We are a consumer toy brand and want a two-wheeled talking toy robot for indoor play, made under contract and sold with our existing 2.4 GHz remote.
The character is yellow with black wheels, a large dark oval face, round hips and three soft spikes that glow on its head.

1. It drives, spins on the spot, dances, talks, hears sounds and shows changing expressions on its face. It reacts to a hand on either hip and to one button on the belly.
2. Size at most 100 mm wide, 120 mm deep and 165 mm high. Mass at most 320 g.
3. Top speed between 0.3 and 0.5 m/s on a hard floor. It must also manage short carpet, slopes of 10 degrees and mat edges of 2 mm.
4. It stands by itself when switched off, and stays upright in full-speed stops and reversals.
5. It runs on one 3.7 V lithium cell, the type our safety file covers, for 25 minutes of play at an average of 2.6 W.
6. It recharges within 2.5 hours from our USB Micro-B lead, whose moulded plug measures up to 8.5 x 10.6 mm.
7. Children will hold the wheels, twist them by hand and push the toy along, switched on or off. None of this may break or overheat it.
8. For ages 4 and up, to EN 71-1 and EN IEC 62115. Every part that a child can grip stays on when pulled at its middle with 90 N in any direction. The cell is reached only with a tool, and no loose screw may result. A switch must cut the cell off.
9. Volume is 100,000 a year. It sells in the lower middle of the market, so piece cost and assembly time matter a great deal.
10. The maker is a general toy factory with moulding, a toolroom, printing, painting, welding and assembly lines. It buys electronics, motors, metal parts, springs, textiles, film and packaging from the usual suppliers.

The designer's answer:

**What the brief comes down to**

At the 320 g limit the robot weighs 3.1 N. A 10 degree slope takes 0.55 N and carpet, at a rolling resistance of 0.1, another 0.31 N. On 66 mm wheels that is 0.86 x 0.033 / 2 = 0.014 N m per wheel. A child's hand is the harder load: 20 N at the tread gives 0.66 N m.

**Standing on two driven wheels**

1. *Three points on the floor.* Balancing on two wheels needs a motion sensor and motors that never rest, and the toy falls when switched off. Instead the body leans back 15 degrees onto a tail wheel 45 mm behind the axle. I estimate the centre of mass 9.6 mm behind the axle and 62 mm high, so the tail carries 9.6/45 = 21 % of the weight.
2. *A fixed tail wheel, not a castor.* In a spin it must slide sideways. Even at a friction of 1 that takes 0.6 N x 45 mm = 27 mN m, while the tyres give 2.2 N x 36.3 mm = 80. A castor would add a pivot and swing room for nothing. The wheel is acetal with a crowned tread.
3. *A roller in front.* It hangs 1.5 mm over the floor, 19 mm ahead of the axle, and catches the body after a nod of 4.8 degrees. It is steel, 9 mm across, and is meant to roll onto a mat edge where a skid would drag.

**Drive that survives a child**

4. *Ratio.* The 130-size motor runs free at 9,200 rpm. The speed band allows ratios from 64 to 106. Three 3:1 stages give 27 and 1.2 m/s, too fast; four give 81 and 0.39 m/s. With an assumed efficiency of 0.65, each wheel gets 0.87 mN m x 81 x 0.65 = 0.046 N m at 0.3 A, three times the need.
5. *Motors side by side.* End to end, cans, shafts and rear bosses take 73 mm; the belly is 55 mm wide inside. So the motors lie parallel, 17.3 mm apart, and point opposite ways. Both gear cases are then the same piece, as are both covers.
6. *A slip clutch in each wheel.* The last gear teeth bear about 0.23 N m, a third of what a hand can give. Four springy acetal arms press into 24 notches in the hub and should let go at about 0.14 N m, above the 0.084 that the motor reaches at its current limit. A clutch at the motor would have to hold at least 1.6 mN m, and a hand turning the wheel would then put 1.6 x 81 / 0.65 = 200 mN m or more on the last teeth, too near their limit.
7. *Held wheels.* The driver limits each motor to 0.51 A, so a stalled winding heats with 0.51² x 4.4 = 1.1 W. When the toy is pushed, a 5.1 V zener takes what the motors generate.
8. *Axles.* Each is hardened steel, 3 mm thick. With 90 N across the tread, 7 mm outside the middle of its outer bearing, it sees about 240 MPa. A collar passes an outward pull to the gear cover, which bears on the shell.

**One body, split down the middle**

9. *Left and right shells.* Wheel arches, sound slots, axle holes and screw wells all face sideways. A front and back split would need slides for them; shells drawn sideways need one, for the main switch. They are ABS with 2 mm walls and close with six screws, all from the right.
10. *Closing without a fight.* The steel pins of roller and tail wheel stand in the left shell. The right one takes the first in a round hole and the second in a slot with 0.4 mm of float each way, so shrinkage can't jam them.
11. *The seam holds other parts.* Crest, button and bezel are trapped as the shells close, with no screws of their own.

**Face, touch and sound**

12. *Face.* A graphic screen would need a dearer module and a stronger controller. Three fields of 5 x 5 LEDs make two eyes and a mouth. A black mask gives each of the 75 its own cell, a frosted film spreads the light, and a smoked polycarbonate lens hides it all when dark.
13. *Hips.* Moving panels would need springs and switches. Copper foil inside each shell senses a hand through 1.8 mm of shell and 1.4 mm of panel.
14. *Sound.* A 28 mm speaker sits behind slots on the right, a microphone behind a port on the left.

**Cell, charging and leads**

15. *Cell.* 2.6 W at 3.7 V is 0.7 A; 300 mAh would last 25.6 minutes, and the cell's own losses would eat the spare 0.6. So the cell has 350 mAh and lasts 25.6 x 350/300 = 29.9 minutes. It is 7 mm thick, and a foam pad of 1 mm, squeezed to about 0.7, holds it off the door. Whether that leaves an ageing cell enough room to swell is to be tested. The cell lies behind a door in the lower back, whose M2 screw has a waisted neck and stays in the door. A rocker switch breaks the cell's supply line.
16. *Charging.* The socket faces back through an opening of 9.2 x 11.6 mm. At 200 mA the bulk of the charge takes 350/200 = 1.75 hours.
17. *Leads.* None crosses a moving joint. Leads that would do harm in each other's place have different plugs, and three notched ribs keep wires off the seam.

**Making, at 100,000 a year**

- ABS, injection moulded: shells, bezel, hip panels, button, door, mask, gear cases and covers, wheel hubs, rims and caps. Walls have draft, and edges where mould halves shut on each other lean 3.5 degrees.
- Acetal, moulded: gears, clutches, tail wheel. It runs on steel with little wear.
- TPE, moulded: tyres and crest. Polycarbonate, moulded: lens.
- Cold-headed steel: axles, then knurled, hardened and plated; roller, then plated.
- Die cut or blanked: PET diffuser, copper touch pads.
- Bought: motors, cell, speaker, microphone, switches, connectors, pins, nut, screws, foam pad. The four boards are etched and populated outside.

**Assembly and service**

1. Seat the motors in the gear cases and press on their pinions; press the output gears on the axles.
2. Join the cases, load pins, gears and axles with grease, and screw on the covers.
3. Build the face: film and board on the mask, lens in the bezel, mask glued in behind.
4. Load the left shell with microphone, touch pad, pins, switch, gearbox, main board, button, crest, face, door nut, roller and tail wheel. Plug in the leads.
5. Close with the right shell, which already carries speaker and touch pad, drive six screws and glue on the hip panels.
6. Build each wheel round its clutch and press it on. The two cases butt at the axles, so the force passes straight through.
7. Connect the cell outside its bay, lay it in and close the door.

The cell is changed with one screw. Anything else inside the body needs the right wheel pulled off, since it hides three shell screws; I accept that for a clean outside.

**Check against the brief**

- Functions: provided for; speech, hearing, touch and the link to your remote to be tested.
- Size: met, 88.6 x 108 x 149 mm of 100 x 120 x 165. Mass: 290 g of 320 by estimate; that margin is under a tenth, so a sample must be weighed.
- Speed: 0.39 m/s running free; to be tested under load and on a low cell.
- Slope: met uphill on paper. Torque is three times the need, the tyres keep 54 % of the weight and so need a friction of 0.174/0.54 = 0.32, and it tips back only at atan(35.4/62) = 30 degrees. Facing down, it nods onto its roller beyond atan(9.6/62) = 9 degrees, so braking there is to be tested. Carpet: to be tested. Edges of 2 mm: not yet met. At a crawl a firm one stops it: the roller must rise 0.5 mm, which lifts the tyres 0.5 x 45/64 = 0.35 mm off the floor before they reach the mat. The roller must be raised above 2 mm and the nod worked out again.
- Stands when off: met; the centre of mass lies 9.6 mm behind the axle, and the tail wheel 45.
- Full-speed stops and reversals: to be tested. Once on the roller it starts to tip forward beyond about 0.38 g, and grippy tyres can exceed that. So the controller ramps the motors down from full speed over 0.5 s, and just as slowly up into reverse. A full cell of 4.2 V gives 0.39 x 4.2/3.7 = 0.44 m/s, and 0.44/0.5 = 0.88 m/s² is 0.09 g, less than the 9.6/62 = 0.15 g at which the tail lifts; a stop then takes 11 cm.
- Play time: 29.9 minutes by calculation, which leaves 4.9/29.9 = 16 % for ageing and for the cell's own losses; to be tested, as is the 2.6 W average. Whether the safety file covers the 350 mAh cell must be checked before the shell moulds are cut, and holds up release.
- Charging: 2.3 hours at most by estimate, since 300 mAh would take under 2 and 2 x 350/300 = 2.3; to be tested. The plug clears by 0.35 mm or more each side.
- Abuse: clutch torque and its spread, and the heat of held motors, to be tested. The zener's heat in a pushed toy must be worked out to size it.
- 90 N pull: to be tested on every part. The tail is the weak one: its root lies under the door's opening, and I expect its wheel to move nearly 3 mm and the door's edge about 1 mm, despite a rib in each shell. The stress at that root and the door's hold must be worked out before release.
- Cell access and cut-off: met; the door needs a screwdriver, and the rocker breaks the supply line. The captive screw's hold, a 2 mm thread behind a 1.6 mm hole, is to be tested. Standards: to be tested.
- Pressing on the wheels may take up to 900 N, where the press is set to stop. On the axle's flat end, 2.4 mm across, that is 200 MPa, over four times the yield of ABS, so the case would dent. A steel pin that reaches through both cases from axle to axle must take the force instead; a wider disc would not pass the 3.1 mm bore.
- Cost: not costed, nor is assembly time; both must be before tooling. The 21 moulded kinds are the main tooling expense.

design.py (build123d, millimetres) builds the pieces and their assembly, and ends with product, the parts list, where each made piece names the folder of its shop programs. Its other words: bodies: what moves as one, the first standing still; joins: how the copies of a body hold; joints: a tree, each at 0 in the pose drawn; stops: copies that meet at the end of a range; couples: gears, screws, belts and cables; followers: pushed along until they touch; rolls: how it runs on the floor; cables: drawn only; order: each copy with the way it comes from, and how far; show: about six seconds of the product at work; along: threaded on before the wire is fixed; yearly: how many are made in a year; spec: the ratings, loads, sizes and flows of such a product; turn: leaves its place by turning; drives: what moves each axis; tolerances: datums, sizes and fits that matter, by piece. Part 1 of 2:

FILE: design.py
import math
from functools import cache

from build123d import *


# Body sizes count from the middle of the axle: x to the robot's left, y back, z up along the face.
LEAN = 15  # the body leans back on its tail wheel
WALL, RIB, DRAFT, RIB_DRAFT, PLAY = 2.0, 1.2, 1.0, 0.6, 0.1
LIP_HEIGHT, LEAD_IN = 1.2, 0.5  # tongue and rebate along the seam; the chamfer of all that the shells close on
SHUT_OFF = 3.5  # the lean of an edge at which the halves of a mould shut on each other
WALL_ROUND, RIB_ROUND = 0.5, 0.25  # inside radii, as shares of the wall: between walls, and at the roots of ribs

# Head: rows of y, half width, half height and fullness, about the middle of the face
FACE_Z, SEAM_Y = 52.5, -29
HEAD = [(SEAM_Y - 1, 40.3, 53.4, 4.1), (-19, 40.3, 53, 4), (-9, 40.3, 52.4, 3.9), (1, 40.3, 51.5, 3.9), (11, 40.3, 50.2, 3.8),
        (21, 40.1, 48.2, 3.8), (30, 39.4, 45.6, 3.8), (38, 37.3, 42, 3.7), (45, 33.5, 37.6, 3.6),
        (50.5, 28, 32.4, 3.4), (54.5, 21.5, 26, 3.2), (57, 15, 18.5, 2.9), (58.4, 8.5, 10.5, 2.6), (59, 2.5, 2, 2.4)]
SKIRT = [(-19, 28.5), (-9, 38.3), (0, 46.3), (11, 54.3), (20, 58.3), (28, 59.5), (38, 58.5), (50, 57.5), (64, 57.5)]
SKIRT_EDGE = 1.2
RIM_REBATE, BROW_FLAT, ARCH_FLAT = 0.6, 13, 35.5  # the rebate inside the shells' front rim, and the x at which it ends
VENT_Y, VENT_Z, VENT_PITCH, VENT_WIDTH, VENT_BLEND = 4, 82, 6.8, 2.2, 0.5
VENTS = [(-1, 13, 36.6), (0, 19, 35.2), (1, 13, 32.8)]  # row, length, x of the baffle behind it
MIC_Z, MIC_SLOT, MIC_DOT, MIC_DOT_OFF = 62, (7, 1.8), 1.2, 3.3

# Belly, hips and wheel wells
BELLY_AT, BELLY_R, BELLY_X, BELLY_EDGE, ARCH_R = (-0.5, 1), 27, 29.5, 1.5, 34
HIP_ANGLE, HIP_X, HIP_BORDER, HIP_EDGE = 56, 37, 3.4, 2.2
HIP_CROWN, HIP_SHOULDER = 5, 8  # the back bulges, and the hip runs on inside the head
NECK = [(-2, 40, 1), (22, 37, 0.4), (32.9, 29, 0)]  # x, rear edge and draft of the opening inside
PANEL_AT, PANEL_A, PANEL_B, PANEL_RIM = 22, 42, 24.6, 4.6
POCKET_X, PANEL_FIELD, PANEL_TOP = 34.6, 1.4, 2.8
PANEL_PEGS, PEG_D = [(59, 0), (41, 13), (41, -13)], 3  # along and across the hip
PAD_AT, PAD_SIZE, PAD_CORNER, PAD_THICK = 47.5, (10, 17), 3, 0.1  # touch foil

# Fork and roller, tail and tail wheel
ROLLER_D, ROLLER_WIDTH, ROLLER_AHEAD, ROLLER_SLOT = 9, 3, 19, 3.6
ROLLER_CLEAR = 1.5  # over the floor, so that the tyres carry the weight; the robot nods onto it when it brakes
FORK, FORK_X, FORK_EDGE = [(-16.5, -18), (-13.3, -33.8), (-7.5, -33.9), (-3.2, -22)], 6.2, 1.1
ROLLER_PIN = (2, 10)  # the same pin carries the tail wheel
PIN_FLOAT = 0.4  # each way, in the right shell's slot for the tail pin
TAIL_BEHIND, TAIL_WHEEL_D, TAIL_DISH, TAIL_R, TAIL_X, TAIL_ROOT = 45, 16, 0.7, 3.8, 7, [(5, -24.8), (22, -11.2)]
TAIL_SCREW, TAIL_SEAT, TAIL_PILOT_X = (37.5, -14.2), 3.3, 5.3  # the screw that ties the tail's halves, and the x of its head's seat and its pilot's floor
BRACE_ANGLE, BRACE_LENGTH = 10, 15.3  # the rib from the belly's lower rear screw to the top of the tail's root

# Face: heights forward from the bezel's seam, places from the middle of the face
BEZEL_DEPTH, BEZEL_RIM, BEZEL_TAPER = 7, 3.5, 0.9
LENS_CROWN, LENS_R, LENS_WALL, LENS_GAP, TAB_WIDTH, TAB_FRONT, TAB_END = 8.4, 500, 1.5, 0.7, 21, 5.55, 51.2
STRAP_OFF, STRAP_WIDTH, STRAP_X, STRAP_LENGTH = 13, 10, (36.9, 38), 4.8  # the bezel's four straps
LENS_GATE, GATE_RELIEF = 10, 0.85  # the width of the gate on the lens's lower tab, and the bezel's relief for it
LUG_BEHIND, LUG_SIZE, LUG_X = 1.9, (2, 6), 32.5  # the shells' lugs pass through them
BROW_OFF, BROW_RAIL = 47, 24  # flanges at brow and chin back the mask
MASK_FRONT, MASK_FOOT, MASK_THICK, MASK_FLAT, RAIL_X, FILM_THICK, FILM_CORNER = 5.5, -0.8, 1.6, 2, 34.5, 0.2, 2
DOT_FIELDS, DOT_PITCH, DOT_SIZE, DOT_COUNT = [(-15, 9), (15, 9), (0, -15)], (4.5, 2.9), (2.4, 1.8), 5
FACE_BOARD, FACE_SCREWS = (54, 52, 1.2), [(x, y) for x in (-21, 21) for y in (-21.5, 21.5)]
FACE_PLUG = (-10.5, 21)

# Crest
SPIKES = [(-19, 114.7, 9.5, 4.8), (-1.3, 113, 9, 4.8), (16.4, 109, 7.5, 4.3)]  # y, tip z, height, root radius
CREST_AT, CREST_TILT, CREST_SIZE, CREST_FLANGE = (-1.3, 100.4), 6, (14, 48), 2.6
CREST_RIB_OFF, CREST_LIP, CREST_PEG_D, CREST_SQUEEZE, LAMP_THICK = 8, (2, 3.8), 2, 0.25, 1.0

# Button, main switch and charging port
BUTTON_ANGLE, BUTTON_SIZE, BUTTON_TOP = 26, (15, 6), 27.5
BUTTON_BACK, BUTTON_EARS, BUTTON_FREE = 24.2, (17.6, 4, 1), 0.25  # the free play takes up the tolerances of cap, shell, board and switch
TACT_SIZE, TACT_HEIGHT, TACT_TRAVEL = 5.2, 1.5, 0.25
BUTTON_BOARD, BUTTON_RIB_OFF, BUTTON_RIB, BUTTON_LIP = (26, 11, 1.0), 3, 1.8, (1.4, 1.6)
ROCKER_AT, ROCKER_HOLE = (14.2, -2.5, -24.3), (13.5, 8.5)  # opening of a KCD11 rocker switch
PORT_Z, PORT_SIZE, PORT_CORNER = 69, (9.2, 11.6), 1.2  # clears the largest USB Micro-B overmould, 8.5 x 10.6

# Cell and its door, along and across the hip
CELL_SIZE, CELL_X, CELL_AT, CELL_FOAM = (32, 20, 7), -8, (23.5, -22.3), (24, 8, 1)
SOCKET_SIZE, SOCKET_X, CELL_PLUG, PLUG_DEPTH = (7.4, 7.5, 5.7), 20, (5.8, 6.85, 4.5), 4.85  # in-line pair for JST PH, on flying leads
CRADLE_HEIGHT, CELL_LEADS = 3, (3.6, 11)  # the rib beside the socket; the slot for its leads
DOOR_FROM, DOOR_TO, DOOR_X, DOOR_THICK, DOOR_SEAT, DOOR_SCREW, DOOR_BOSS_D, NUT_BAR = 8, 43, 24.5, 1.7, -24.3, 37.4, 6.6, (-22, -17.6)
DOOR_GAP = 0.15  # all round it
NUT_FLATS, NUT_HEIGHT = 4, 1.6  # ISO 4032 M2
SCREW_NECK, DOOR_HOLE = (1.4, 2.8), 1.6  # the captive screw's neck lies in a hole that is narrower than its thread

# Main board, speaker and microphone
MAIN_X, MAIN_THICK = 2.9, 1.6
MAIN_OUTLINE = [(-16, 38), (37, 38), (37, 64), (56, 64), (56, 74), (46, 74), (46, 77), (21, 77), (21, 87), (-16, 87)]
MAIN_CLAMPS, MAIN_REST, PROP_SPAN, PROP_THICK = [(-12.5, 62), (41, 70)], (19, 72), (4, 9), 0.9  # props of both shells, and of the left one only
PLUGS = {"button": (-10.5, 42), "left motor": (-3, 42), "right motor": (4.5, 42), "switch": (24, 42), "cell": (33.5, 42), "left touch": (33, 55.5), "right touch": (25.5, 55.5),
         "face": (-0.5, 73), "speaker": (25, 73), "lamps": (9, 83), "microphone": (16.5, 83)}
PLUG_PITCH, PLUG_HEIGHT = 2, 6  # JST PH
# Leads that would do harm in each other's place have plugs of another series or number of ways; a pair takes the outer two of three
SERIES = {"JST PH": (PLUG_PITCH, PLUG_HEIGHT), "Molex Micro-Latch": (2, 6), "JST ZH": (1.5, 4.5), "Molex PicoBlade": (1.25, 4.2)}  # pitch and height
PLUG_KINDS = {"cell": ("JST PH", 2), "face": ("JST PH", 4), "switch": ("Molex Micro-Latch", 2), "lamps": ("JST ZH", 3), "speaker": ("Molex PicoBlade", 3),
              **dict.fromkeys(("left motor", "right motor"), ("JST ZH", 2)),
              **dict.fromkeys(("microphone", "button", "left touch", "right touch"), ("Molex PicoBlade", 2))}
BUTTON_PADS, LAMP_PADS = [(-5.8, 0), (-8.7, 0)], [(-3.5, -5.5), (-3.5, 5.5)]  # where leads are soldered in
WIRE_GUIDES = {"switch": (0, 25.5, 28), "button": (0, -23.5, 16), "microphone": (4.5, 10, 78)}  # the tips of three notched ribs
GUIDE_WIDTH, GUIDE_SLOT, WIRE_BEND = 4.6, (1.2, 5), 3.5
SPEAKER_Z, SPEAKER_D, SPEAKER_X, MIC_D, MIC_X = 77.5, 28, 29.5, 9, 38

# Tapping screws 2.3 and their bosses
PILOT_D, CLEAR_D, BOSS_D, WELL_D, TUBE_D, TUBE_FLOOR = 1.8, 2.5, 4.6, 4.6, 7, 1.8
HEAD_SCREWS, HEAD_JOINT, HEAD_PILOT_X = [(-17, 93), (27.5, 83)], 18, 33.6  # the right shell's tubes reach over to short bosses, which are cored to the wall
BELLY_SCREWS, PILOT_DEPTH, CORE_D = [(-11, -14.7), (8, -14.6), (25, 18.5)], 9, 2.5  # tall bosses are cored from outside, under wheel and panel
SLEEVE, GUSSET_X = 4, 23  # each tube slides over its boss before anything else meets
SLEEVE_PLAY, TUBE_CLEAR_D = 0.5, 2.8  # roller pin, tail pin and lip locate the shells; sleeves and screws leave them free
WELL_DRAFT = 0.5  # it opens the mouths of the deep screw wells from 4.6 to 5.5

# Wheel: heights from its inner face
WHEEL_X, WHEEL_R, WHEEL_THICK, FLANGE_R, CAP_R, CAP_RING_R = 31.5, 33, 12.8, 32.3, 29.7, 19.6
TREAD, TREAD_RIBS, TREAD_GROOVE, CAP_SEAT, CAP_EDGE, KEY_WIDTH, KEY_R = (2.7, 6.9), 60, (1.2, 0.45), 8.7, 10, 3.5, 31.2
KEY_ANGLE = {1: 204, -1: 0}
SEAT_R, WHEEL_WALL, WHEEL_SCREW_R, WHEEL_POST, CAP_GATE_D = 30.1, 1.5, 23, 3.7, 1.6

# Slip clutch in each wheel: it lets go at about 0.14 N m, between the motor's 0.084 and the 0.23 that the teeth bear
CLUTCH_D, CLUTCH_FLANGE, CLUTCH_LEVELS = 6.4, 10, (3.1, 7.1, 11.2)  # journal and flange; under and over the arms, and its end
ARM_R, ARM_THICK, ARM_ANGLE, SPOKE_WIDTH, NOSE_R, NOSE_PRELOAD = 15, 1.4, 60, 2.2, 2, 0.2
NOTCHES, NOTCH_R = 24, (16, 17.2)

# Gearbox: heights from the middle of the robot
MODULE, SHIFT, BACKLASH, PINION_TEETH, WHEEL_TEETH = 0.5, 0.4, 0.1, 10, 30
TRAIN_ANGLES = (0, 90, 150, 180)  # from the axle to third, second and first gear, and to the motor
GEAR_FACE, GEAR_STEP, OUTPUT_FACE, END_PLAY, GEAR_BORE, PIN_D, PIN_LENGTH = 1.5, 2.1, 3.8, 0.1, 1.6, 1.5, 10
CASE_WALL, CASE_FLOOR, CASE_TOP, COVER_INSIDE, BAY_R, CASE_HEIGHT = 1.4, 13.6, 22.8, 25.7, 8.5, 31
FIRST_LAYER, PIN_FEET, PIN_HOLE, AXLE_BORE = 15.3, (16.7, 15, 13.2), 1.52, 3.1
COVER_SCREWS, CASE_SCREW, CASE_DOWEL = [((-14, 2), (-11, 2.8)), ((14.5, 22), (13.2, 19.7))], (16.5, 27), (13, -4.5)
COVER_DOWELS, DOWEL = [((4, 28), (3.5, 25.5)), ((-9, -6.5), (-7.5, -5.4))], (2, 2.5)  # like the screws: its place, and the root of its ear
AXLE_D, AXLE_FROM, AXLE_LENGTH, HUB_TOP, COLLAR, PILOT_BOSS_D = 3, 8.1, 33, 26.5, (5, 1), 9
MOTOR_D, MOTOR_FLATS, MOTOR_LENGTH, MOTOR_FRONT, MOTOR_SHAFT, MOTOR_BOSSES = 20, 15, 25, 13.1, (2, 9.5), (1.6, 2)  # 130 frame
PRESS = 0.03  # 1 to 1.5 % in acetal; the fine straight knurls on axles and motor shafts bed into it, and are drawn plain
KNURL_PITCH, KNURL_RISE, SEAT_BAND = 0.3, 0.15, 0.04  # the axle's knurls: their pitch, their crests' diameter over the seat's, and the seat's tolerance each way
CLUTCH_SEAT, SEAT_CONE = AXLE_D - KNURL_RISE, 0.2  # the axle's outer end is reduced, so that the cover's bearing slides over its knurl
THRUST_FLOOR = 3.6  # under the axle's inner end: it takes the force that presses the wheel on

RATIO = (WHEEL_TEETH / PINION_TEETH) ** len(TRAIN_ANGLES)
MOTOR_RPM, MOTOR_TORQUE, MOTOR_PEAK, EFFICIENCY = 9200, 0.00087, 0.0016, 0.65  # running free; N m at 0.3 A; N m at the driver's limit
MOTOR_OHMS, MOTOR_AMPS = 4.4, 0.51  # the winding; the driver's limit


def slope(angle):
    return math.tan(math.radians(angle))


def polar(radius, angle, about=(0, 0)):
    return about[0] + radius * math.cos(math.radians(angle)), about[1] + radius * math.sin(math.radians(angle))


def hip(along, across):
    """(y, z) of a place on the hip, along its axis and across it."""
    return polar(across, HIP_ANGLE + 90, polar(along, HIP_ANGLE))


def over_floor(back, height):
    """(y, z) in the body of a place so far behind the axle and so high over the floor."""
    return polar(height - WHEEL_R, LEAN + 90, polar(back, LEAN))


def side_plane(x):
    return Plane.YZ.offset(x)


def squircle(angle, power):
    """A point of the unit superellipse."""
    c, s = polar(1, angle)
    size = (abs(c) ** power + abs(s) ** power) ** (1 / power)
    return c / size, s / size


def train():
    """Centres of axle, third, second and first gear, and motor."""
    centres = [(0, 0)]
    for angle in TRAIN_ANGLES:
        centres.append(polar(MODULE * (WHEEL_TEETH + PINION_TEETH) / 2, angle, centres[-1]))
    return centres


CENTRES = train()
GEAR_AT, MOTOR_AT = CENTRES[1:4], CENTRES[4]
LAYERS = [FIRST_LAYER + k * GEAR_STEP for k in (3, 2, 1, 0, 0)]
ROLLER_AT, TAIL_AT = over_floor(-ROLLER_AHEAD, ROLLER_D / 2 + ROLLER_CLEAR), over_floor(TAIL_BEHIND, TAIL_WHEEL_D / 2)
SHELL_SCREWS = [(at, HEAD_JOINT) for at in HEAD_SCREWS] + [(at, 0) for at in BELLY_SCREWS]  # each with the x at which tube and boss meet
SCREW_SEATS = [(at, TUBE_FLOOR - joint) for at, joint in SHELL_SCREWS] + [(TAIL_SCREW, TAIL_SEAT)]  # where their heads bear in the right shell
MAIN_SCREWS = [hip(*at) for at in PANEL_PEGS[:2]]  # the cores of their bosses take two of the panel's pegs
COVER_PEG = COVER_DOWELS[0][0]
GEAR_LENGTH, COVER_OUTSIDE, COLLAR_TOP = GEAR_STEP + OUTPUT_FACE, COVER_INSIDE + CASE_WALL, HUB_TOP + COLLAR[1]
CELL_FLOOR, CELL_WALLS = CELL_AT[1] + CELL_SIZE[2] / 2 + 0.2, [CELL_AT[0] + way * (CELL_SIZE[1] / 2 + 0.4) for way in (-1, 1)]
SOCKET_ALONG = CELL_WALLS[1] - SOCKET_SIZE[0] / 2 - 0.3
AXLE_STEP = WHEEL_X - AXLE_FROM  # where the clutch's seat begins
TACT_FOOT, BUTTON_TRAVEL = BUTTON_BACK - BUTTON_FREE - TACT_HEIGHT, BUTTON_FREE + TACT_TRAVEL

# Frames of the sub-assemblies in the body; z is the way in which each is built up
HIP_FRAME = Rot(HIP_ANGLE, 0, 0)
BUTTON_FRAME = Pos(0, *BELLY_AT) * Rot(90 + BUTTON_ANGLE, 0, 0)
ROCKER_FRAME = Pos(*ROCKER_AT) * Rot(180, 0, 0)
FACE_FRAME = Pos(0, SEAM_Y, FACE_Z) * Rot(90, 0, 0)
MAIN_FRAME = Plane((MAIN_X, 0, 0), x_dir=(0, -1, 0), z_dir=(-1, 0, 0)).location
CREST_FRAME = Pos(0, *CREST_AT) * Rot(-CREST_TILT, 0, 0)
SIDE_FRAME = {1: Plane.YZ.location, -1: Rot(0, 0, 180) * Plane.YZ.location}


# ---------------------------------------------------------------- skin

@cache
def head(inset):
    """Half the head, less an even skin; it runs a little past the seam between the shells."""
    sections = []
    for k, (y, wide, high, power) in enumerate(HEAD):
        before, after = HEAD[max(k - 1, 0)], HEAD[min(k + 1, len(HEAD) - 1)]
        fall = math.atan2((before[1] + before[2] - after[1] - after[2]) / 2, after[0] - before[0])
        y -= inset * (math.sin(fall) if k else 1)
        wide, high = wide - inset * math.cos(fall), high - inset * math.cos(fall)
        lean = slope(DRAFT) / max(math.cos(fall), 0.12)
        rim = [squircle(angle, power) for angle in range(-117, 118, 9)]
        points = [(wide * c, y, FACE_Z + (s if c > 0 else math.copysign(1, s)) * (high - lean * wide * c)) for c, s in rim]
        sections.append(Wire([Edge.make_spline(points, parameters=list(range(len(points)))), Edge.make_line(points[-1], points[0])]))
    with BuildPart() as part:
        add(Solid.make_loft(sections))
        split(bisect_by=side_plane(-2.5 - inset))
    return part.part


@cache
def under_skirt(inset):
    """All that lies under the lower edge of the head."""
    line, start = Edge.make_spline([(y, z, 0) for y, z in SKIRT]), -6
    drop = Vector(0, (start - HEAD[0][1]) * slope(DRAFT))
    points = [line @ (k / 12) + (line % (k / 12)).rotate(Axis.Z, 90) * inset + drop for k in range(13)]
    with BuildPart() as part:
        with BuildSketch(side_plane(start)):
            with BuildLine():
                Spline(points)
                Polyline(points[-1], (points[-1].X, -20), (-inset, -20), (-inset, 0), points[0])
            make_face()
        extrude(amount=52, dir=(1, 0, slope(DRAFT)))
    return part.part


def egg(x, inset, plane=None):
    """The side outline of belly and hip at x."""
    grow, bulge = (BELLY_X - x) * slope(DRAFT * 0.75) - inset, HIP_CROWN * (1 - (x / HIP_X) ** 2)
    points = []
    for angle in range(-90, 106, 15):
        c, s = polar(1, angle)
        way = Vector(c / PANEL_A, s / PANEL_B).normalized()
        shoulder = HIP_SHOULDER * math.sin(math.radians(min(max(angle - 25, 0) * 1.3, 90))) ** 2
        out = HIP_BORDER + grow + shoulder + bulge * max(c, 0) ** 1.5
        points.append(hip(PANEL_AT + PANEL_A * c + way.X * out, PANEL_B * s + way.Y * out))
    back, front = HIP_ANGLE - 100, 175
    ends = [polar(BELLY_R + grow, angle, BELLY_AT) for angle in (front, -90, back)]
    with BuildSketch(plane or side_plane(x)) as sketch:
        with BuildLine():
            ways = [Vector(polar(11.5, angle + 90)) for angle in (back, front)]
            add(Edge.make_spline([ends[2], *points, ends[0]], ways, parameters=[-2.3, *range(len(points)), len(points) + 1], scale=False))
            ThreePointArc(*ends)
        make_face()
    return sketch.sketch


@cache
def torso(inset):
    """Half the belly and hip, less an even skin."""
    top = POCKET_X - inset * 0.9 if inset else HIP_X
    with BuildPart() as part:
        loft([egg(x, inset) for x in (-3 - inset, 10, 24, top)])
        if not inset:
            fillet(part.faces().sort_by(Axis.X)[-1].edges(), HIP_EDGE)
    return part.part


@cache
def wheel_well(inset):
    with BuildPart() as part:
        with BuildSketch(side_plane(BELLY_X - inset)):
            Circle(ARCH_R + inset)
        extrude(amount=20, taper=-DRAFT)
        if not inset:  # rounds the edge of the belly
            with BuildSketch(Plane(Pos(0, *BELLY_AT) * Rot(180, 0, 0))):
                with BuildLine():
                    bend = [polar(BELLY_EDGE, angle, (BELLY_X - BELLY_EDGE, BELLY_R - BELLY_EDGE + 0.2)) for angle in (0, 35, 70)]
                    ThreePointArc(*bend)
                    Polyline(bend[2], (BELLY_X - 3, BELLY_R + 0.8), (BELLY_X + 1, BELLY_R + 0.8), (BELLY_X + 1, bend[0][1]), bend[0])
                make_face()
            revolve(axis=Axis((0, *BELLY_AT), (1, 0, 0)), revolution_arc=HIP_ANGLE + 78)
    return part.part


def before_seam():
    """All that lies before the front rim of a shell, which has draft."""
    with BuildPart() as part:
        with BuildSketch(Plane.XY.offset(-10)):
            Polygon((-10, -45), (50, -45), (50, SEAM_Y + 50 * slope(RIB_DRAFT)), (-10, SEAM_Y - 10 * slope(RIB_DRAFT)), align=None)
        extrude(amount=130)
    return part.part


def hood(inset, edge):
    """Half the head down to its skirt, whose edge is rounded."""
    with BuildPart() as part:
        add(head(inset))
        add(under_skirt(inset), mode=Mode.SUBTRACT)
        fillet(part.edges().filter_by(lambda e: e.center().X > 30 and e.center().Y > 0).sort_by(SortBy.LENGTH)[-1], edge)
    return part.part


@cache
def outer_skin():
    """Half the body as one solid."""
    with BuildPart() as part:
        add(hood(0, SKIRT_EDGE))
        add(torso(0))
        add(wheel_well(0), mode=Mode.SUBTRACT)
    return part.part


@cache
def inner_skin():
    """The same less its wall, rounded where the walls of skirt, cheek, hip, wheel arch and belly meet."""
    radius, floor = WALL * WALL_ROUND, BELLY_X - WALL
    with BuildPart() as part:
        add(hood(WALL, radius))
        add(wheel_well(WALL), mode=Mode.SUBTRACT)
        fillet(part.edges().filter_by(lambda e: e.center().X > ARCH_FLAT and HEAD[0][0] < e.center().Y < SKIRT[0][0]).sort_by(SortBy.LENGTH)[-1], radius)
        with BuildPart() as trunk:
            add(torso(WALL))
            add(wheel_well(WALL), mode=Mode.SUBTRACT)
            fillet(trunk.faces().sort_by(Axis.X)[-1].edges(), radius)
        fillet(part.edges().filter_by(lambda e: abs(e.center().X - floor) < 0.01 and e.center().Z < 0), radius)
    return part.part


@cache
def seam_outline(inset):
    """The body's outline in the seam between the shells, less an even skin."""
    above, below, trunk = (section(solid(inset), Plane.YZ) for solid in (head, under_skirt, torso))
    with BuildSketch(Plane.YZ) as opening:
        with Locations((SEAM_Y + 3 * inset, -4 * inset)):
            Rectangle(10, 120, align=(Align.MAX, Align.MIN))
    return (above - below + trunk - opening.sketch).face()


def panel_outline(plane, grow):
    with BuildSketch(plane) as sketch:
        with Locations(hip(PANEL_AT, 0)):
            Ellipse(PANEL_A + grow, PANEL_B + grow, rotation=HIP_ANGLE)
    return sketch.sketch


def face_outline(plane, inset, drop=0.0):
    """The outline of the face, less an even rim; drop lowers its top."""
    wide, high, power = HEAD[0][1:]
    points = []
    for angle in range(-90, 270, 10):
        c, s = squircle(angle, power)
        way = Vector(math.copysign(abs(c) ** (power - 1), c) / wide, math.copysign(abs(s) ** (power - 1), s) / high).normalized()
        points.append((wide * c - way.X * inset, high * s - way.Y * inset - drop * max(s, 0) ** 4))
    with BuildSketch(plane) as sketch:
        with BuildLine():
            Spline(points, periodic=True)
        make_face()
    return sketch.sketch


# ---------------------------------------------------------------- shells, both drawn as the left one

def peg(at, diameter, tip, root, draft=RIB_DRAFT):
    """A round peg, boss or core pin along z, which has that diameter at its tip and is wider at its root."""
    plane = Plane((*at, tip), z_dir=(0, 0, root - tip))
    length, radius = abs(root - tip), diameter / 2
    return Solid.make_cone(radius, radius + length * slope(draft), length, plane) if draft else Solid.make_cylinder(radius, length, plane)


def post(at, diameter, start, end=42, draft=RIB_DRAFT):
    """A round post or core pin along x, wider toward its end."""
    return side_plane(0).location * peg(at, diameter, start, end, draft)


def pilot(at, floor, mouth):
    """The cored hole for a tapping screw, along z; it has the pilot size half way down the screw."""
    depth = abs(mouth - floor)
    return peg(at, PILOT_D - (2 * depth - min(depth, PILOT_DEPTH)) * slope(RIB_DRAFT), floor, mouth)


def lead_in(diameter, height=0.3):
    """The chamfer at the lower mouth of a bore."""
    return Solid.make_cone(diameter / 2 + height, diameter / 2 - 0.1, height + 0.1)


def roots(part, z):
    """The sharp edges at which walls, ribs and bosses meet the floor at z."""
    walls = part.faces().filter_by(lambda face: abs(face.normal_at().Z) < 0.1)
    return walls.edges().filter_by(lambda edge: all(abs((edge @ t).Z - z) < 0.01 for t in (0, 0.5, 1)))


def rib(frame, spans, start, end=42, draft=RIB_DRAFT):
    """A rib or slot along x over (y0, y1, z0, z1) of the frame, wider toward its end."""
    y0, y1, z0, z1 = spans
    grow, plane = (end - start) * slope(draft), Plane((start, y1, z0), x_dir=(0, -1, 0), z_dir=(0, 0, 1))
    return frame * Solid.make_wedge(y1 - y0, end - start, z1 - z0, -grow, -grow, y1 - y0 + grow, z1 - z0 + grow, plane)


def funnel(frame, spans, mouth):
    """The lead-in of a slot along x that begins at mouth."""
    y0, y1, z0, z1 = spans
    return rib(frame, (y0 - LEAD_IN, y1 + LEAD_IN, z0 - LEAD_IN, z1 + LEAD_IN), mouth, mouth + LEAD_IN + 0.1, -45)


def screw_boss(at, start, floor):
    """A boss with its pilot hole and four gussets."""
    with BuildPart() as part:
        add(post(at, BOSS_D, start))
        add([rib(Pos(0, *at) * Rot(turn, 0, 0), (-4, 4, -PROP_THICK / 2, PROP_THICK / 2), GUSSET_X) for turn in (0, 90)])
        add(side_plane(0).location * pilot(at, floor, start), mode=Mode.SUBTRACT)
    return part.part


def prop(at, start, end=42):
    """Two thin crossed ribs that bear on the main board."""
    with BuildPart() as part:
        for x, span, thick in ((start, PROP_SPAN[0], PROP_THICK), (end, PROP_SPAN[1], PROP_THICK + 2 * (end - start) * slope(RIB_DRAFT))):
            with BuildSketch(side_plane(x)):
                with Locations(at):
                    Rectangle(span, thick)
                    Rectangle(thick, span)
        loft(ruled=True)
    return part.part


def wire_guide(x, y, z):
    """A notched rib that keeps a pair of leads off the seam and the screw tubes while the shells close."""
    place, slot = Pos(0, y, z), (-GUIDE_SLOT[0] / 2, GUIDE_SLOT[0] / 2, -2, 2)
    with BuildPart() as part:
        add(rib(place, (-GUIDE_WIDTH / 2, GUIDE_WIDTH / 2, -PROP_THICK / 2, PROP_THICK / 2), x))
        add([rib(place, slot, x, x + GUIDE_SLOT[1], 0), funnel(place, slot, x)], mode=Mode.SUBTRACT)
    return part.part


def tail_outline(x, inset):
    """The side outline of the tail, less an even wall; it begins inside the belly."""
    (low_y, low_z), (high_y, high_z) = TAIL_ROOT
    with BuildSketch(side_plane(x)) as sketch:
        with BuildLine():
            end = [polar(TAIL_R - inset, angle, TAIL_AT) for angle in (-79, 8, 95)]
            Polyline(end[2], (high_y - 2 * inset, high_z - inset), (low_y + 2 * inset, low_z + 1.4 * inset), end[0])
            ThreePointArc(*end)
        make_face()
    return sketch.sketch


def tail_fittings(side):
    """The boss for the tail's screw, which joins the wall before the wheel, and the rib that carries the tail's load past the door's opening."""
    boss = rib(Pos(0, *TAIL_SCREW), (-(BOSS_D if side > 0 else TUBE_D) / 2, BOSS_D / 2 + RIB / 2, -TAIL_X, TAIL_X), 0, TAIL_X)
    brace = rib(Pos(0, *BELLY_SCREWS[1]) * Rot(BRACE_ANGLE, 0, 0), (BOSS_D / 2 - 0.3, BRACE_LENGTH, -RIB / 2, RIB / 2), TAIL_X - WALL)
    return [boss, brace]


@cache
def shell_blank():
    """The outside of either shell, with half the fork and half the tail."""
    with BuildPart() as part:
        add(outer_skin())
        split(bisect_by=Plane.YZ)
        add(before_seam(), mode=Mode.SUBTRACT)
        extrude(panel_outline(side_plane(POCKET_X), 0.15), HIP_X - POCKET_X + 0.4, mode=Mode.SUBTRACT)
        with BuildPart() as fork:
            with BuildSketch(Plane.YZ) as outline:
                Polygon(*FORK, align=None)
                fillet(outline.vertices().sort_by(Axis.Y)[:2], FORK_EDGE + 0.4)
            extrude(amount=FORK_X, taper=DRAFT)
            fillet(fork.faces().sort_by(Axis.X)[-1].edges(), FORK_EDGE)
        with BuildPart() as tail:
            loft([tail_outline(0, 0), tail_outline(TAIL_X, TAIL_X * slope(DRAFT))])
            fillet(tail.faces().sort_by(Axis.X)[-1].edges(), FORK_EDGE)
    return part.part


def shell_outside(side):
    """A solid shell with its vents, whose edges are blended."""
    with BuildPart() as part:
        add(shell_blank())
        add(vents(side), mode=Mode.SUBTRACT)
        wall = part.faces().filter_by(GeomType.BSPLINE).sort_by(SortBy.AREA)[-1]
        fillet([edge for mouth in wall.inner_wires() for edge in mouth.edges()], VENT_BLEND)
        if side > 0:
            extrude(seam_outline(WALL / 2 + PLAY), LIP_HEIGHT, dir=(-1, 0, 0))
    return part.part


def screw_tubes():
    """The right shell's tubes reach over the seam, each with a sleeve for its boss."""
    tubes = []
    for at, joint in SHELL_SCREWS:
        tip = -joint - SLEEVE
        with BuildPart() as tube:
            add(post(at, TUBE_D, tip))
            add([post(at, BOSS_D + SLEEVE_PLAY, -joint, tip), side_plane(tip).location * Pos(*at) * lead_in(BOSS_D + SLEEVE_PLAY + PLAY)], mode=Mode.SUBTRACT)
        tubes.append(tube.part)
    return tubes


def right_props():
    """They clamp the main board, and reach over the seam."""
    return [prop(at, MAIN_THICK + PLAY - MAIN_X) for at in MAIN_CLAMPS]


def speaker_ring():
    at = (VENT_Y, SPEAKER_Z)
    return post(at, SPEAKER_D + 2.4, SPEAKER_X - 2, 42, 2 * DRAFT) - post(at, SPEAKER_D + 0.2, 20, SPEAKER_X, 0) - post(at, SPEAKER_D - 1.6, 20, 42, -RIB_DRAFT)


def over_seam(side):
    """What stands over the seam from a shell's fittings."""
    return [fitting.split(Plane.YZ, Keep.BOTTOM) for fitting in right_props() + screw_tubes()] if side < 0 else []


def cell_trough(side):
    """The cell's pocket with the cradle for its plug, and the bar that traps the door's nut."""
    (near, far), floor, seat = CELL_WALLS, CELL_FLOOR, NUT_BAR[0] + RIB
    with BuildPart() as part:
        add(rib(HIP_FRAME, (near - RIB, far + RIB, floor, floor + RIB), 0))
        add([rib(HIP_FRAME, (y, y + RIB, -30, floor + 0.5), 0) for y in (near - RIB, far)])
        add(rib(HIP_FRAME, (far + 0.5, DOOR_SCREW + 3.2, *NUT_BAR), 0))
        add(rib(HIP_FRAME, (DOOR_SCREW - 1.4, DOOR_SCREW + 1.4, seat + PLAY, floor + 3), -1, 42, -RIB_DRAFT), mode=Mode.SUBTRACT)  # cores the bar
        add(rib(HIP_FRAME, (far - 1, DOOR_SCREW, -31, NUT_BAR[0]), -1, DOOR_BOSS_D / 2 + 0.3, 0), mode=Mode.SUBTRACT)  # clears the door's boss
        with BuildSketch(Plane(HIP_FRAME * Pos(0, DOOR_SCREW, seat))):
            RegularPolygon((NUT_FLATS + PLAY) / 2, 6, major_radius=False)
        extrude(amount=NUT_HEIGHT + 2 * PLAY, mode=Mode.SUBTRACT)
        add(funnel(HIP_FRAME, (DOOR_SCREW - NUT_FLATS / 2, DOOR_SCREW + NUT_FLATS / 2, seat, seat + NUT_HEIGHT + 2 * PLAY), -0.1), mode=Mode.SUBTRACT)
        with Locations(HIP_FRAME * Pos(0, DOOR_SCREW, NUT_BAR[0])):
            Cylinder(1.15, 12, mode=Mode.SUBTRACT)
        if side > 0:
            edge = SOCKET_ALONG - SOCKET_SIZE[0] / 2 - 0.2
            add(rib(HIP_FRAME, (edge - RIB, edge, floor - CRADLE_HEIGHT, floor + 0.5), SOCKET_X - SOCKET_SIZE[1]))
            add(rib(HIP_FRAME, (SOCKET_ALONG - CELL_LEADS[0] / 2, SOCKET_ALONG + CELL_LEADS[0] / 2, floor - 1, floor + 3), -1, CELL_LEADS[1], -RIB_DRAFT), mode=Mode.SUBTRACT)
        else:
            add(rib(HIP_FRAME, (CELL_AT[0] - RIB / 2, CELL_AT[0] + RIB / 2, floor - 4, floor + 0.5), CELL_SIZE[0] / 2 - CELL_X + 0.3))
    return part.part


def shell_fittings(side):
    """Bosses, seats and ribs inside a shell."""
    if side > 0:
        fittings = [screw_boss(at, joint, HEAD_PILOT_X if joint else PILOT_DEPTH) for at, joint in SHELL_SCREWS]
    else:
        fittings = [fitting.split(Plane.YZ) for fitting in right_props()]
    fittings += [post(hip(*at), PEG_D + 2.6, POCKET_X - 4.6) for at in PANEL_PEGS]
    fittings.append(post((side * COVER_PEG[0], COVER_PEG[1]), PEG_D + 2.6, CASE_TOP + CASE_WALL + 0.3))
    for row, length, floor in VENTS:
        z, half = VENT_Z + row * VENT_PITCH, VENT_WIDTH / 2 - 0.2
        fittings.append(rib(Pos(0, VENT_Y, z), (-length / 2 - RIB, length / 2 + RIB, -half, half), floor - RIB))
    for way in (-1, 1):
        lug, spans = Pos(0, SEAM_Y + LUG_BEHIND, FACE_Z + way * STRAP_OFF), [edge * size / 2 for size in LUG_SIZE for edge in (-1, 1)]
        fittings.append(rib(lug, spans, LUG_X) + rib(lug, [v - math.copysign(LEAD_IN, v) for v in spans], LUG_X - 2 * LEAD_IN, LUG_X, math.degrees(math.atan(0.5))))
        fittings.append(rib(Pos(0, SEAM_Y + LUG_BEHIND, FACE_Z + way * (BROW_OFF + 2.5)), (-RIB / 2 - 0.2, RIB / 2, -4, 4), 0))
        with BuildPart() as clamp:  # holds crest and lamp board under the roof
            y, low, mouth = way * CREST_RIB_OFF, -CREST_FLANGE - LAMP_THICK - PLAY, CREST_SIZE[0] / 2 - CREST_LIP[0]
            add(rib(CREST_FRAME, (y - RIB / 2, y + RIB / 2, low - CREST_LIP[1], 8), mouth))
            slot = (y - 2, y + 2, low, PLAY)
            add([rib(CREST_FRAME, slot, 0, CREST_SIZE[0] / 2 + PLAY, 0), funnel(CREST_FRAME, slot, mouth)], mode=Mode.SUBTRACT)
        with BuildPart() as holder:  # holds the button board
            y, low, mouth = way * BUTTON_RIB_OFF, TACT_FOOT - BUTTON_BOARD[2] - PLAY / 2, BUTTON_BOARD[0] / 2 - 1.5 - BUTTON_LIP[0]
            add(rib(BUTTON_FRAME, (y - BUTTON_RIB / 2, y + BUTTON_RIB / 2, low - BUTTON_LIP[1], BELLY_R), mouth))
            slot = (y - 2, y + 2, low, TACT_FOOT + 1.5 * PLAY)
            add([rib(BUTTON_FRAME, slot, 0, BUTTON_BOARD[0] / 2 - 1.5 + PLAY, 0), funnel(BUTTON_FRAME, slot, mouth)], mode=Mode.SUBTRACT)
        fittings += [clamp.part, holder.part]
    fittings += [cell_trough(side), *tail_fittings(side)]
    if side > 0:
        x, y, z = ROCKER_AT
        fittings.append(rib(Pos(0, y, z), (-ROCKER_HOLE[1] / 2 - 2.2, ROCKER_HOLE[1] / 2 + 2.2, -1.5, 1.2), FORK_X - 1.5))  # floor of the main switch's recess
        fittings += [screw_boss(at, MAIN_X, MAIN_X + PILOT_DEPTH) for at in MAIN_SCREWS] + [prop(at, MAIN_X) for at in (*MAIN_CLAMPS, MAIN_REST)]
        fittings += [wire_guide(*at) for at in WIRE_GUIDES.values()]
        fittings.append(post((VENT_Y, MIC_Z), MIC_D + 2.4, MIC_X - 3) - post((VENT_Y, MIC_Z), MIC_D + PLAY, 30, 42, 0))
    return fittings


def front_rebate():
    """Leans the inner edge of the front rim at brow, chin and wheel arch, where it would run along the draw."""
    lean, inside = slope(SHUT_OFF), BROW_FLAT + WALL
    high, arch = HEAD[0][2] - WALL + RIM_REBATE, math.sqrt((ARCH_R + WALL) ** 2 - SEAM_Y ** 2) + RIM_REBATE / 2
    chin, brow = ([(x, FACE_Z + way * (high - x * lean - drop)) for x, drop in ((-2, 0), (BROW_FLAT, 0), (inside, WALL))] for way in (-1, 1))
    cheek = [(inside, arch - (ARCH_FLAT - inside) * lean), (ARCH_FLAT, arch), (ARCH_FLAT + 0.5, arch + WALL), (inside, arch + 2 * WALL)]
    with BuildPart() as part:
        with BuildSketch(Plane(Pos(0, SEAM_Y + RIM_REBATE + 0.3, 0) * Rot(0, 0, -RIB_DRAFT) * Plane.XZ.location)):
            Polygon(*chin, *cheek, *brow[::-1], align=None)
        extrude(amount=WALL)
    return part.part

def shell_room(side):
    """The room inside a shell."""
    with BuildPart() as part:
        add(inner_skin())
        add(front_rebate())
        for x, back, grow in NECK:  # opens the hip into the head
            with BuildSketch(side_plane(x)):
                Polygon((-6 - grow, 38 - grow), (20, 42 - grow), (back, 50), (back, 65 + grow), (-6 - grow, 65 + grow), align=None)
        loft(ruled=True)
        with BuildSketch(side_plane(-2)):  # the fork is hollow above the roller
            Polygon((-14.4, -18), (-13, -24.5), (-6.8, -24.5), (-5.8, -21), align=None)
        extrude(amount=FORK_X, taper=DRAFT)
        if side < 0:
            extrude(seam_outline(WALL / 2 - PLAY), LIP_HEIGHT + 0.2, both=True)
            tubes = [tube.split(Plane.YZ) for tube in screw_tubes()]
            add([speaker_ring(), *tubes[:len(HEAD_SCREWS)]], mode=Mode.SUBTRACT)
            fillet(part.edges(Select.NEW), WALL * WALL_ROUND)
            add(tubes[len(HEAD_SCREWS):], mode=Mode.SUBTRACT)  # the belly's stand close beside the gearbox
        with BuildPart():  # the tail is hollow, with a wall before its wheel
            loft([tail_outline(-2, WALL - 0.2), tail_outline(TAIL_X - WALL, WALL - 0.1)])
            slot = -TAIL_WHEEL_D / 2 - 0.6
            add([rib(Pos(0, *TAIL_AT), (*span, -8, 8), -3, TAIL_X) for span in ((slot - RIB - 0.2, slot - 0.2), (-2.8, 5))], mode=Mode.SUBTRACT)
        add(shell_fittings(side), mode=Mode.SUBTRACT)
        if side > 0:
            add(side_plane(0).location * pilot(TAIL_SCREW, TAIL_PILOT_X, 0))
        socket = (side * COVER_PEG[0], COVER_PEG[1])  # takes the gearbox's peg
        add([post(socket, PEG_D + 0.2, CASE_TOP, BELLY_X - 1.2, 0)])
    return part.part


def leaned(core, end):
    """Cuts a core's free end, outside the shell, so that it leans against the draw."""
    return core.split(Plane(end * Rot(0, SHUT_OFF, 0)), Keep.BOTTOM)


def pin_slot(width, depth, mouth=0.3):
    """The right shell's seat for the tail pin, with its lead-in: a slot that points at the roller's pin, and holds the pin square to that line."""
    turn = math.degrees(math.atan2(TAIL_AT[1] - ROLLER_AT[1], TAIL_AT[0] - ROLLER_AT[0]))
    with BuildPart() as part:
        for grow, length, taper in ((0, depth - ROLLER_SLOT / 2, 0), (2 * mouth, mouth + 0.1, 45)):
            with BuildSketch(side_plane(ROLLER_SLOT / 2)):
                with Locations(TAIL_AT):
                    SlotCenterToCenter(2 * PIN_FLOAT, width + grow, rotation=turn)
            extrude(amount=length, taper=taper)
    return part.part


@cache
def shell_notches(side):
    """Openings that lie in the seam, half in each shell."""
    notches = []
    for y, tip, height, radius in SPIKES:
        notches.append(leaned(Pos(0, y, tip - height - 4) * Solid.make_cone(radius + 1.1, radius - 0.25, 6), Pos(0, y, tip - height + 1.98)))
    for frame, size, corner, depth in ((BUTTON_FRAME * Pos(0, 0, BELLY_R - 3), (BUTTON_SIZE[0] + 0.4, BUTTON_SIZE[1] + 0.4), BUTTON_SIZE[1] / 2 + 0.15, 3.9),
                                       (Pos(0, 51, PORT_Z) * Rot(-90, 0, 0), PORT_SIZE, PORT_CORNER, 10)):
        with BuildPart() as window:
            with BuildSketch(Plane(frame)):
                RectangleRounded(*size, corner)
                x, y = size[0] / 2 - corner, size[1] / 2  # the edges that run along the draw lean
                Polygon(*[(way * u, way * v) for way in (1, -1) for u, v in ((x, y), (0, y + x * slope(SHUT_OFF)), (-x, y))], align=None)
            extrude(amount=depth)
        notches.append(leaned(window.part, frame * Pos(0, 0, depth - 0.02)))
    with BuildPart() as door:  # it narrows toward the sides
        for x in (-3, DOOR_X):
            lean, grow = x * slope(SHUT_OFF), (DOOR_X - x) * slope(RIB_DRAFT)
            start, end, seat = DOOR_FROM + lean, DOOR_TO - lean, DOOR_SEAT + grow
            corners = [(start, lean - 29.8), (start + 6, lean - 32.5), (end, lean - 32.5), (end, seat + 1.3), (DOOR_TO - 8, seat), (DOOR_FROM + 3, seat), (start, seat + 0.5)]
            with BuildSketch(side_plane(x)):
                Polygon(*[hip(*at) for at in corners], align=None)
        loft(ruled=True)
    notches.append(door.part)
    hole = ROLLER_PIN[0] + (-PRESS if side > 0 else PLAY / 2)  # the pins stand fast in the left shell while the right one closes on them
    for at, size in ((ROLLER_AT, (20, ROLLER_D + 0.8)), (TAIL_AT, (TAIL_WHEEL_D + 1.2, 20))):
        with BuildPart() as slot:
            with BuildSketch(side_plane(-2)):
                with Locations(at):
                    Rectangle(*size)
            extrude(amount=2 + ROLLER_SLOT / 2)
            depth = ROLLER_PIN[1] / 2 + (0 if side > 0 else 0.2)
            if side < 0 and at == TAIL_AT:
                add(pin_slot(hole, depth))
            else:
                add([post(at, hole, 0, depth, 0), side_plane(ROLLER_SLOT / 2).location * Pos(*at) * lead_in(hole)])
        notches.append(slot.part)
    return notches


def vents(side):
    """The slots in the side of the head; the left side has the microphone's too."""
    slots = [(VENT_Z + row * VENT_PITCH, (length, VENT_WIDTH), floor) for row, length, floor in VENTS] + [(MIC_Z, MIC_SLOT, MIC_X)] * (side > 0)
    solids = []
    for z, size, floor in slots:
        with BuildPart() as slot:
            with BuildSketch(side_plane(floor)):
                with Locations((VENT_Y, z)):
                    SlotOverall(*size)
            extrude(amount=42 - floor, taper=-DRAFT)
        solids.append(slot.part)
    return solids


def shell_windows(side):
    """Wells and holes that are formed from outside."""
    windows = [post((0, 0), PILOT_BOSS_D + 0.3, BELLY_X - WALL - 0.5)]
    windows += [post(hip(*at), PEG_D, POCKET_X - 5, 42, 0) for at in PANEL_PEGS]
    if side > 0:
        windows += [post((VENT_Y, MIC_Z + way * MIC_DOT_OFF), MIC_DOT, MIC_X) for way in (-1, 1)]
        windows += [post(at, CORE_D, start + PILOT_DEPTH + 1, end) for spots, start, end in ((BELLY_SCREWS, 0, 42), (MAIN_SCREWS, MAIN_X, POCKET_X - 4)) for at in spots]
    else:
        windows += [post(at, WELL_D, TUBE_FLOOR - joint, 42, WELL_DRAFT) + post(at, TUBE_CLEAR_D, -joint, 3 - joint, 0) for at, joint in SHELL_SCREWS]
        windows.append(post(TAIL_SCREW, WELL_D, TAIL_SEAT, 42, WELL_DRAFT) + post(TAIL_SCREW, TUBE_CLEAR_D, 0, TAIL_X, 0))
    return windows


def rocker_opening():
    """Seat and opening for the main switch."""
    with BuildPart() as part:
        with BuildSketch(Plane(ROCKER_FRAME)):
            Rectangle(ROCKER_HOLE[0] + 1.9, ROCKER_HOLE[1] + 1.9)
        extrude(amount=30)
        with BuildSketch(Plane(ROCKER_FRAME)):
            Rectangle(*ROCKER_HOLE)
        extrude(amount=-2.5)
    return part.part


def make_left_shell():
    with BuildPart() as part:
        add(shell_outside(1))
        add(shell_room(1), mode=Mode.SUBTRACT)
        add([*shell_notches(1), *shell_windows(1), rocker_opening()], mode=Mode.SUBTRACT)
    return part.part


def make_right_shell():
    with BuildPart() as part:
        add(shell_outside(-1))
        add(shell_room(-1), mode=Mode.SUBTRACT)
        add(over_seam(-1))
        add([*shell_notches(-1), *shell_windows(-1)], mode=Mode.SUBTRACT)
        mirror(about=Plane.YZ, mode=Mode.REPLACE)
    return part.part


# ---------------------------------------------------------------- face

def wheel_clearance():
    """Both wheel wells, as the face meets them; their ends lean, so that the mould shuts on them."""
    end = Plane((BELLY_X, SEAM_Y, 0), z_dir=(1, slope(SHUT_OFF), 0))
    well = post((0, 0), 2 * ARCH_R - 2 * WALL * slope(RIB_DRAFT), BELLY_X - WALL, 60).split(end)
    return [FACE_FRAME.inverse() * solid for solid in (well, well.mirror(Plane.YZ))]


def strap_windows(side, reach=40):
    x, size = STRAP_X[0] - 0.5, (LUG_SIZE[1] + 0.3, LUG_SIZE[0] + 0.3)
    return [Pos(side * (x + reach) / 2, way * STRAP_OFF, 0.05 - LUG_BEHIND) * Solid.make_box(reach - x, *size, Plane((-(reach - x) / 2, -size[0] / 2, -size[1] / 2))) for way in (-1, 1)]


def make_bezel():
    with BuildPart() as part:
        loft([face_outline(Plane.XY, 0), face_outline(Plane.XY.offset(BEZEL_DEPTH), BEZEL_TAPER)])
        loft([face_outline(Plane.XY.offset(-1), BEZEL_RIM - 0.05), face_outline(Plane.XY.offset(BEZEL_DEPTH + 1), BEZEL_RIM + 0.1)], mode=Mode.SUBTRACT)
        fillet(part.faces().sort_by(Axis.Z)[-1].outer_wire().edges(), 1.9)
        fillet(part.faces().filter_by(Plane.XY).sort_by(Axis.Z)[-1].inner_wires()[0].edges(), 0.7)
        add(wheel_clearance(), mode=Mode.SUBTRACT)
        with BuildSketch():  # pockets for the lens's tabs
            Rectangle(TAB_WIDTH + 0.5, 2 * TAB_END + 0.5)
        extrude(amount=TAB_FRONT + 0.05, taper=DRAFT, mode=Mode.SUBTRACT)
        with BuildSketch():  # leaves 0.5 for the gates' vestiges on the lower tabs of lens and mask
            Rectangle(LENS_GATE + 2, TAB_END + GATE_RELIEF, align=(Align.CENTER, Align.MAX))
        extrude(amount=TAB_FRONT + 0.05, taper=3 * DRAFT, mode=Mode.SUBTRACT)
        with BuildSketch(Plane.XY.offset(-STRAP_LENGTH)):
            with GridLocations(sum(STRAP_X), 2 * STRAP_OFF, 2, 2):
                Rectangle(STRAP_X[1] - STRAP_X[0] - 0.1, STRAP_WIDTH)
        extrude(amount=STRAP_LENGTH, taper=-RIB_DRAFT)
        add(strap_windows(1) + strap_windows(-1), mode=Mode.SUBTRACT)
    return part.part


def crown(inset, top=LENS_CROWN + 1):
    """All that lies so far behind the crowned front of the lens, and under a flat top."""
    with BuildPart() as part:
        with Locations((0, 0, top)):
            Box(130, 150, 30, align=(Align.CENTER, Align.CENTER, Align.MAX))
        with Locations((0, 0, LENS_CROWN - LENS_R)):
            Sphere(LENS_R - inset, rotation=(0, 90, 0), mode=Mode.INTERSECT)
    return part.part


def make_lens():
    with BuildPart() as part:
        extrude(face_outline(Plane.XY, BEZEL_RIM + 0.25, LENS_GAP), LENS_CROWN + 1)
        add(crown(0), mode=Mode.INTERSECT)
        with BuildSketch():
            Rectangle(TAB_WIDTH, 2 * TAB_END)
        extrude(amount=TAB_FRONT)
        add(crown(LENS_WALL), mode=Mode.SUBTRACT)
    return part.part


def dots():
    """The middle of each cell of the display, field by field and column by column."""
    steps = [k - (DOT_COUNT - 1) / 2 for k in range(DOT_COUNT)]
    return [(x + i * DOT_PITCH[0], y + j * DOT_PITCH[1]) for x, y in DOT_FIELDS for i in steps for j in steps]


def mask_crown():
    """The mask follows the back of the lens, and is flat under the diffuser."""
    return crown(LENS_WALL + PLAY, MASK_FRONT)


def make_light_mask():
    floor, rail = MASK_FRONT - MASK_FLAT, LUG_SIZE[0] / 2 - LUG_BEHIND + 0.05
    with BuildPart() as part:
        extrude(face_outline(Plane.XY, BEZEL_RIM + 0.25), MASK_FRONT + 1)
        with BuildSketch():  # tabs that are glued into the bezel's pockets, and shut the lens in
            Rectangle(TAB_WIDTH + 0.25, 2 * TAB_END + 0.25)
        extrude(amount=MASK_FRONT)
        add(mask_crown(), mode=Mode.INTERSECT)
        add(crown(LENS_WALL + PLAY + MASK_THICK, floor), mode=Mode.SUBTRACT)
        with BuildSketch(Plane.XY.offset(rail)):  # rails that bear on the flanges at brow and chin
            with GridLocations(0, 2 * BROW_OFF, 1, 2):
                Rectangle(BROW_RAIL, RIB)
        extrude(amount=floor - rail, taper=-RIB_DRAFT)
        fillet(part.edges(Select.NEW), MASK_THICK * RIB_ROUND)
        with BuildSketch(Plane.XY.offset(rail)):  # and on the shells' lugs
            with GridLocations(2 * RAIL_X, 0, 2, 1):
                Rectangle(RIB, 2 * STRAP_OFF + STRAP_WIDTH)
        extrude(amount=floor - rail + 0.4, taper=-RIB_DRAFT)
        fillet(roots(part, floor), MASK_FLAT * RIB_ROUND)
        with BuildSketch(Plane.XY.offset(MASK_FOOT)):
            with Locations(*DOT_FIELDS):
                Rectangle(*[(DOT_COUNT - 1) * pitch + size + 2.4 for pitch, size in zip(DOT_PITCH, DOT_SIZE)])
        extrude(amount=floor - MASK_FOOT + 0.4, taper=-DRAFT)
        add([peg(at, BOSS_D, MASK_FOOT, floor + 0.4) for at in FACE_SCREWS])
        fillet(roots(part, floor), MASK_THICK * WALL_ROUND)
        add([pilot(at, MASK_FRONT - 1, MASK_FOOT) for at in FACE_SCREWS], mode=Mode.SUBTRACT)
        wide, high = (size / 2 for size in DOT_SIZE)
        add([rib(Pos(*at) * Rot(0, 90, 0), (-high, high, -wide, wide), -MASK_FRONT, -MASK_FOOT) for at in dots()], mode=Mode.SUBTRACT)
    return part.part


def diffuser_outline():
    (wide, eyes), (_, mouth) = DOT_FIELDS[1:]
    x, y = (2 * pitch + size / 2 + 1.5 for pitch, size in zip(DOT_PITCH, DOT_SIZE))
    half = [(x, mouth - y), (x, eyes - y), (wide + x, eyes - y), (wide + x, eyes + y)]
    return half + [(-u, v) for u, v in half[::-1]]


def make_diffuser():
    with BuildPart() as part:
        with BuildSketch() as outline:
            Polygon(*diffuser_outline(), align=None)
            fillet(outline.vertices(), FILM_CORNER)
        extrude(amount=FILM_THICK)
    return part.part


def make_face_board():
    with BuildPart() as part:
        with BuildSketch():
            RectangleRounded(*FACE_BOARD[:2], 2)
            with Locations(*FACE_SCREWS):
                Circle(CLEAR_D / 2, mode=Mode.SUBTRACT)
        extrude(amount=FACE_BOARD[2])
    return part.part


# ---------------------------------------------------------------- crest, panels, button, door, roller

def spikes(inset):
    """The three paraboloid spikes, less an even skin, down into the flange."""
    solids = []
    for y, tip, height, radius in SPIKES:
        length = tip - CREST_AT[1] + (y - CREST_AT[0]) * slope(CREST_TILT) + (2.4 if inset else 0.7)
        foot = radius * math.sqrt(length / height) - inset
        with BuildPart() as spike:
            with BuildSketch(Plane.XZ):
                with BuildLine():
                    Bezier((0, -1.4 * inset), (foot / 2, -1.4 * inset), (foot, -length))
                    Polyline((foot, -length), (0, -length), (0, -1.4 * inset))
                make_face()
            revolve()
        solids.append(CREST_FRAME.inverse() * Pos(0, y, tip) * spike.part)
    return solids


CREST_PEGS = [(way * 4, way * (CREST_SIZE[1] / 2 - 3)) for way in (-1, 1)]


def make_crest():
    with BuildPart() as part:
        with BuildSketch(Plane.XY.offset(-CREST_FLANGE)):
            RectangleRounded(*CREST_SIZE, 2)
        extrude(amount=CREST_FLANGE)
        add(spikes(0))
        with BuildSketch(Plane.XY.offset(-CREST_FLANGE)):  # room for the lamps
            RectangleRounded(CREST_SIZE[0] - 2.4, CREST_SIZE[1] - 2.4, 1)
        extrude(amount=CREST_FLANGE - 1.4, mode=Mode.SUBTRACT)
        add(spikes(1.4), mode=Mode.SUBTRACT)
        add([peg(at, CREST_PEG_D + CREST_SQUEEZE, -CREST_FLANGE - LAMP_THICK - 0.6, -1, 0) for at in CREST_PEGS])
    return part.part


def make_lamp_board():
    with BuildPart() as part:
        with BuildSketch():
            RectangleRounded(*CREST_SIZE, 2)
            with Locations(*CREST_PEGS):
                Circle(CREST_PEG_D / 2, mode=Mode.SUBTRACT)
        extrude(amount=LAMP_THICK)
    return part.part


def hip_panel():
    with BuildPart() as part:
        extrude(panel_outline(Plane.XY, 0), PANEL_TOP)
        fillet(part.faces().sort_by(Axis.Z)[-1].edges(), 0.5)
        loft([panel_outline(Plane.XY.offset(PANEL_FIELD), -PANEL_RIM), panel_outline(Plane.XY.offset(PANEL_TOP + 0.1), 1.6 - PANEL_RIM)], mode=Mode.SUBTRACT)
        add(peg((0, 0), 2 * ARCH_R + 0.2, -1, PANEL_TOP + 1), mode=Mode.SUBTRACT)
        with BuildPart() as pegs:
            add([peg(hip(*at), PEG_D - PLAY, -4.2, 0, 0) for at in PANEL_PEGS])
            chamfer(pegs.edges().group_by(Axis.Z)[0], 0.4)
    return part.part


def make_left_panel():
    return hip_panel()


def make_right_panel():
    with BuildPart() as part:
        add(hip_panel())
        mirror(about=Plane.YZ, mode=Mode.REPLACE)
    return part.part


def make_touch_pad():
    with BuildPart() as part:
        with BuildSketch():
            RectangleRounded(*PAD_SIZE, PAD_CORNER)
        extrude(amount=PAD_THICK)
    return part.part


def make_button():
    top = BUTTON_TOP - BUTTON_BACK
    with BuildPart() as part:
        with BuildSketch():
            SlotOverall(*BUTTON_SIZE)
        extrude(amount=top, taper=DRAFT)
        fillet(part.faces().sort_by(Axis.Z)[-1].edges(), 0.5)
        with BuildSketch():  # ears behind the wall
            RectangleRounded(*BUTTON_EARS[:2], 0.8)
        extrude(amount=BUTTON_EARS[2])
        with BuildSketch():  # cored on both sides of the stem
            with GridLocations(7.4, 0, 2, 1):
                SlotOverall(5, 3.4)
        extrude(amount=top - 1.3, taper=DRAFT, mode=Mode.SUBTRACT)
    return part.part


def button_board_outline():
    x, y, tongue = BUTTON_BOARD[0] / 2, BUTTON_BOARD[1] / 2, BUTTON_RIB_OFF - BUTTON_RIB / 2 - 0.2
    half = [(x - 1.55, -y), (x - 1.55, -tongue), (x, -tongue), (x, tongue), (x - 1.55, tongue), (x - 1.55, y)]
    return half + [(-u, -v) for u, v in half]


def make_button_board():
    with BuildPart() as part:
        with BuildSketch() as outline:
            Polygon(*button_board_outline(), align=None)
            fillet(outline.vertices(), 0.5)
        extrude(amount=BUTTON_BOARD[2])
    return part.part


def make_main_board():
    with BuildPart() as part:
        with BuildSketch() as outline:
            Polygon(*[(-y, z) for y, z in MAIN_OUTLINE[::-1]], align=None)
            fillet(outline.vertices(), 1)
            with Locations(*[(-y, z) for y, z in MAIN_SCREWS]):
                Circle(CLEAR_D / 2, mode=Mode.SUBTRACT)
        extrude(amount=MAIN_THICK)
    return part.part


def door_band(outer, inner, start, end, half):
    """A strip of the hip's wall between two depths under its skin, in the hip's frame."""
    plane = Plane(HIP_FRAME.inverse() * Plane.YZ.location)
    with BuildPart() as part:
        extrude(egg(DOOR_X / 2, outer, plane) - egg(DOOR_X / 2, inner, plane), half, both=True)
        with Locations((0, (start + end) / 2, CELL_AT[1])):
            Box(3 * half, end - start, 30, mode=Mode.INTERSECT)
    return part.part


DOOR_HEAD = NUT_BAR[0] - 1.6


def door_outline():
    """The door narrows toward the sides, as its opening does."""
    start, end, half, lean = DOOR_FROM + DOOR_GAP, DOOR_TO - DOOR_GAP, DOOR_X - DOOR_GAP, DOOR_X * slope(SHUT_OFF)
    with BuildSketch() as sketch:
        Polygon((0, start), (half, start + lean), (half, end - lean), (0, end), (-half, end - lean), (-half, start + lean), align=None)
    return sketch.sketch
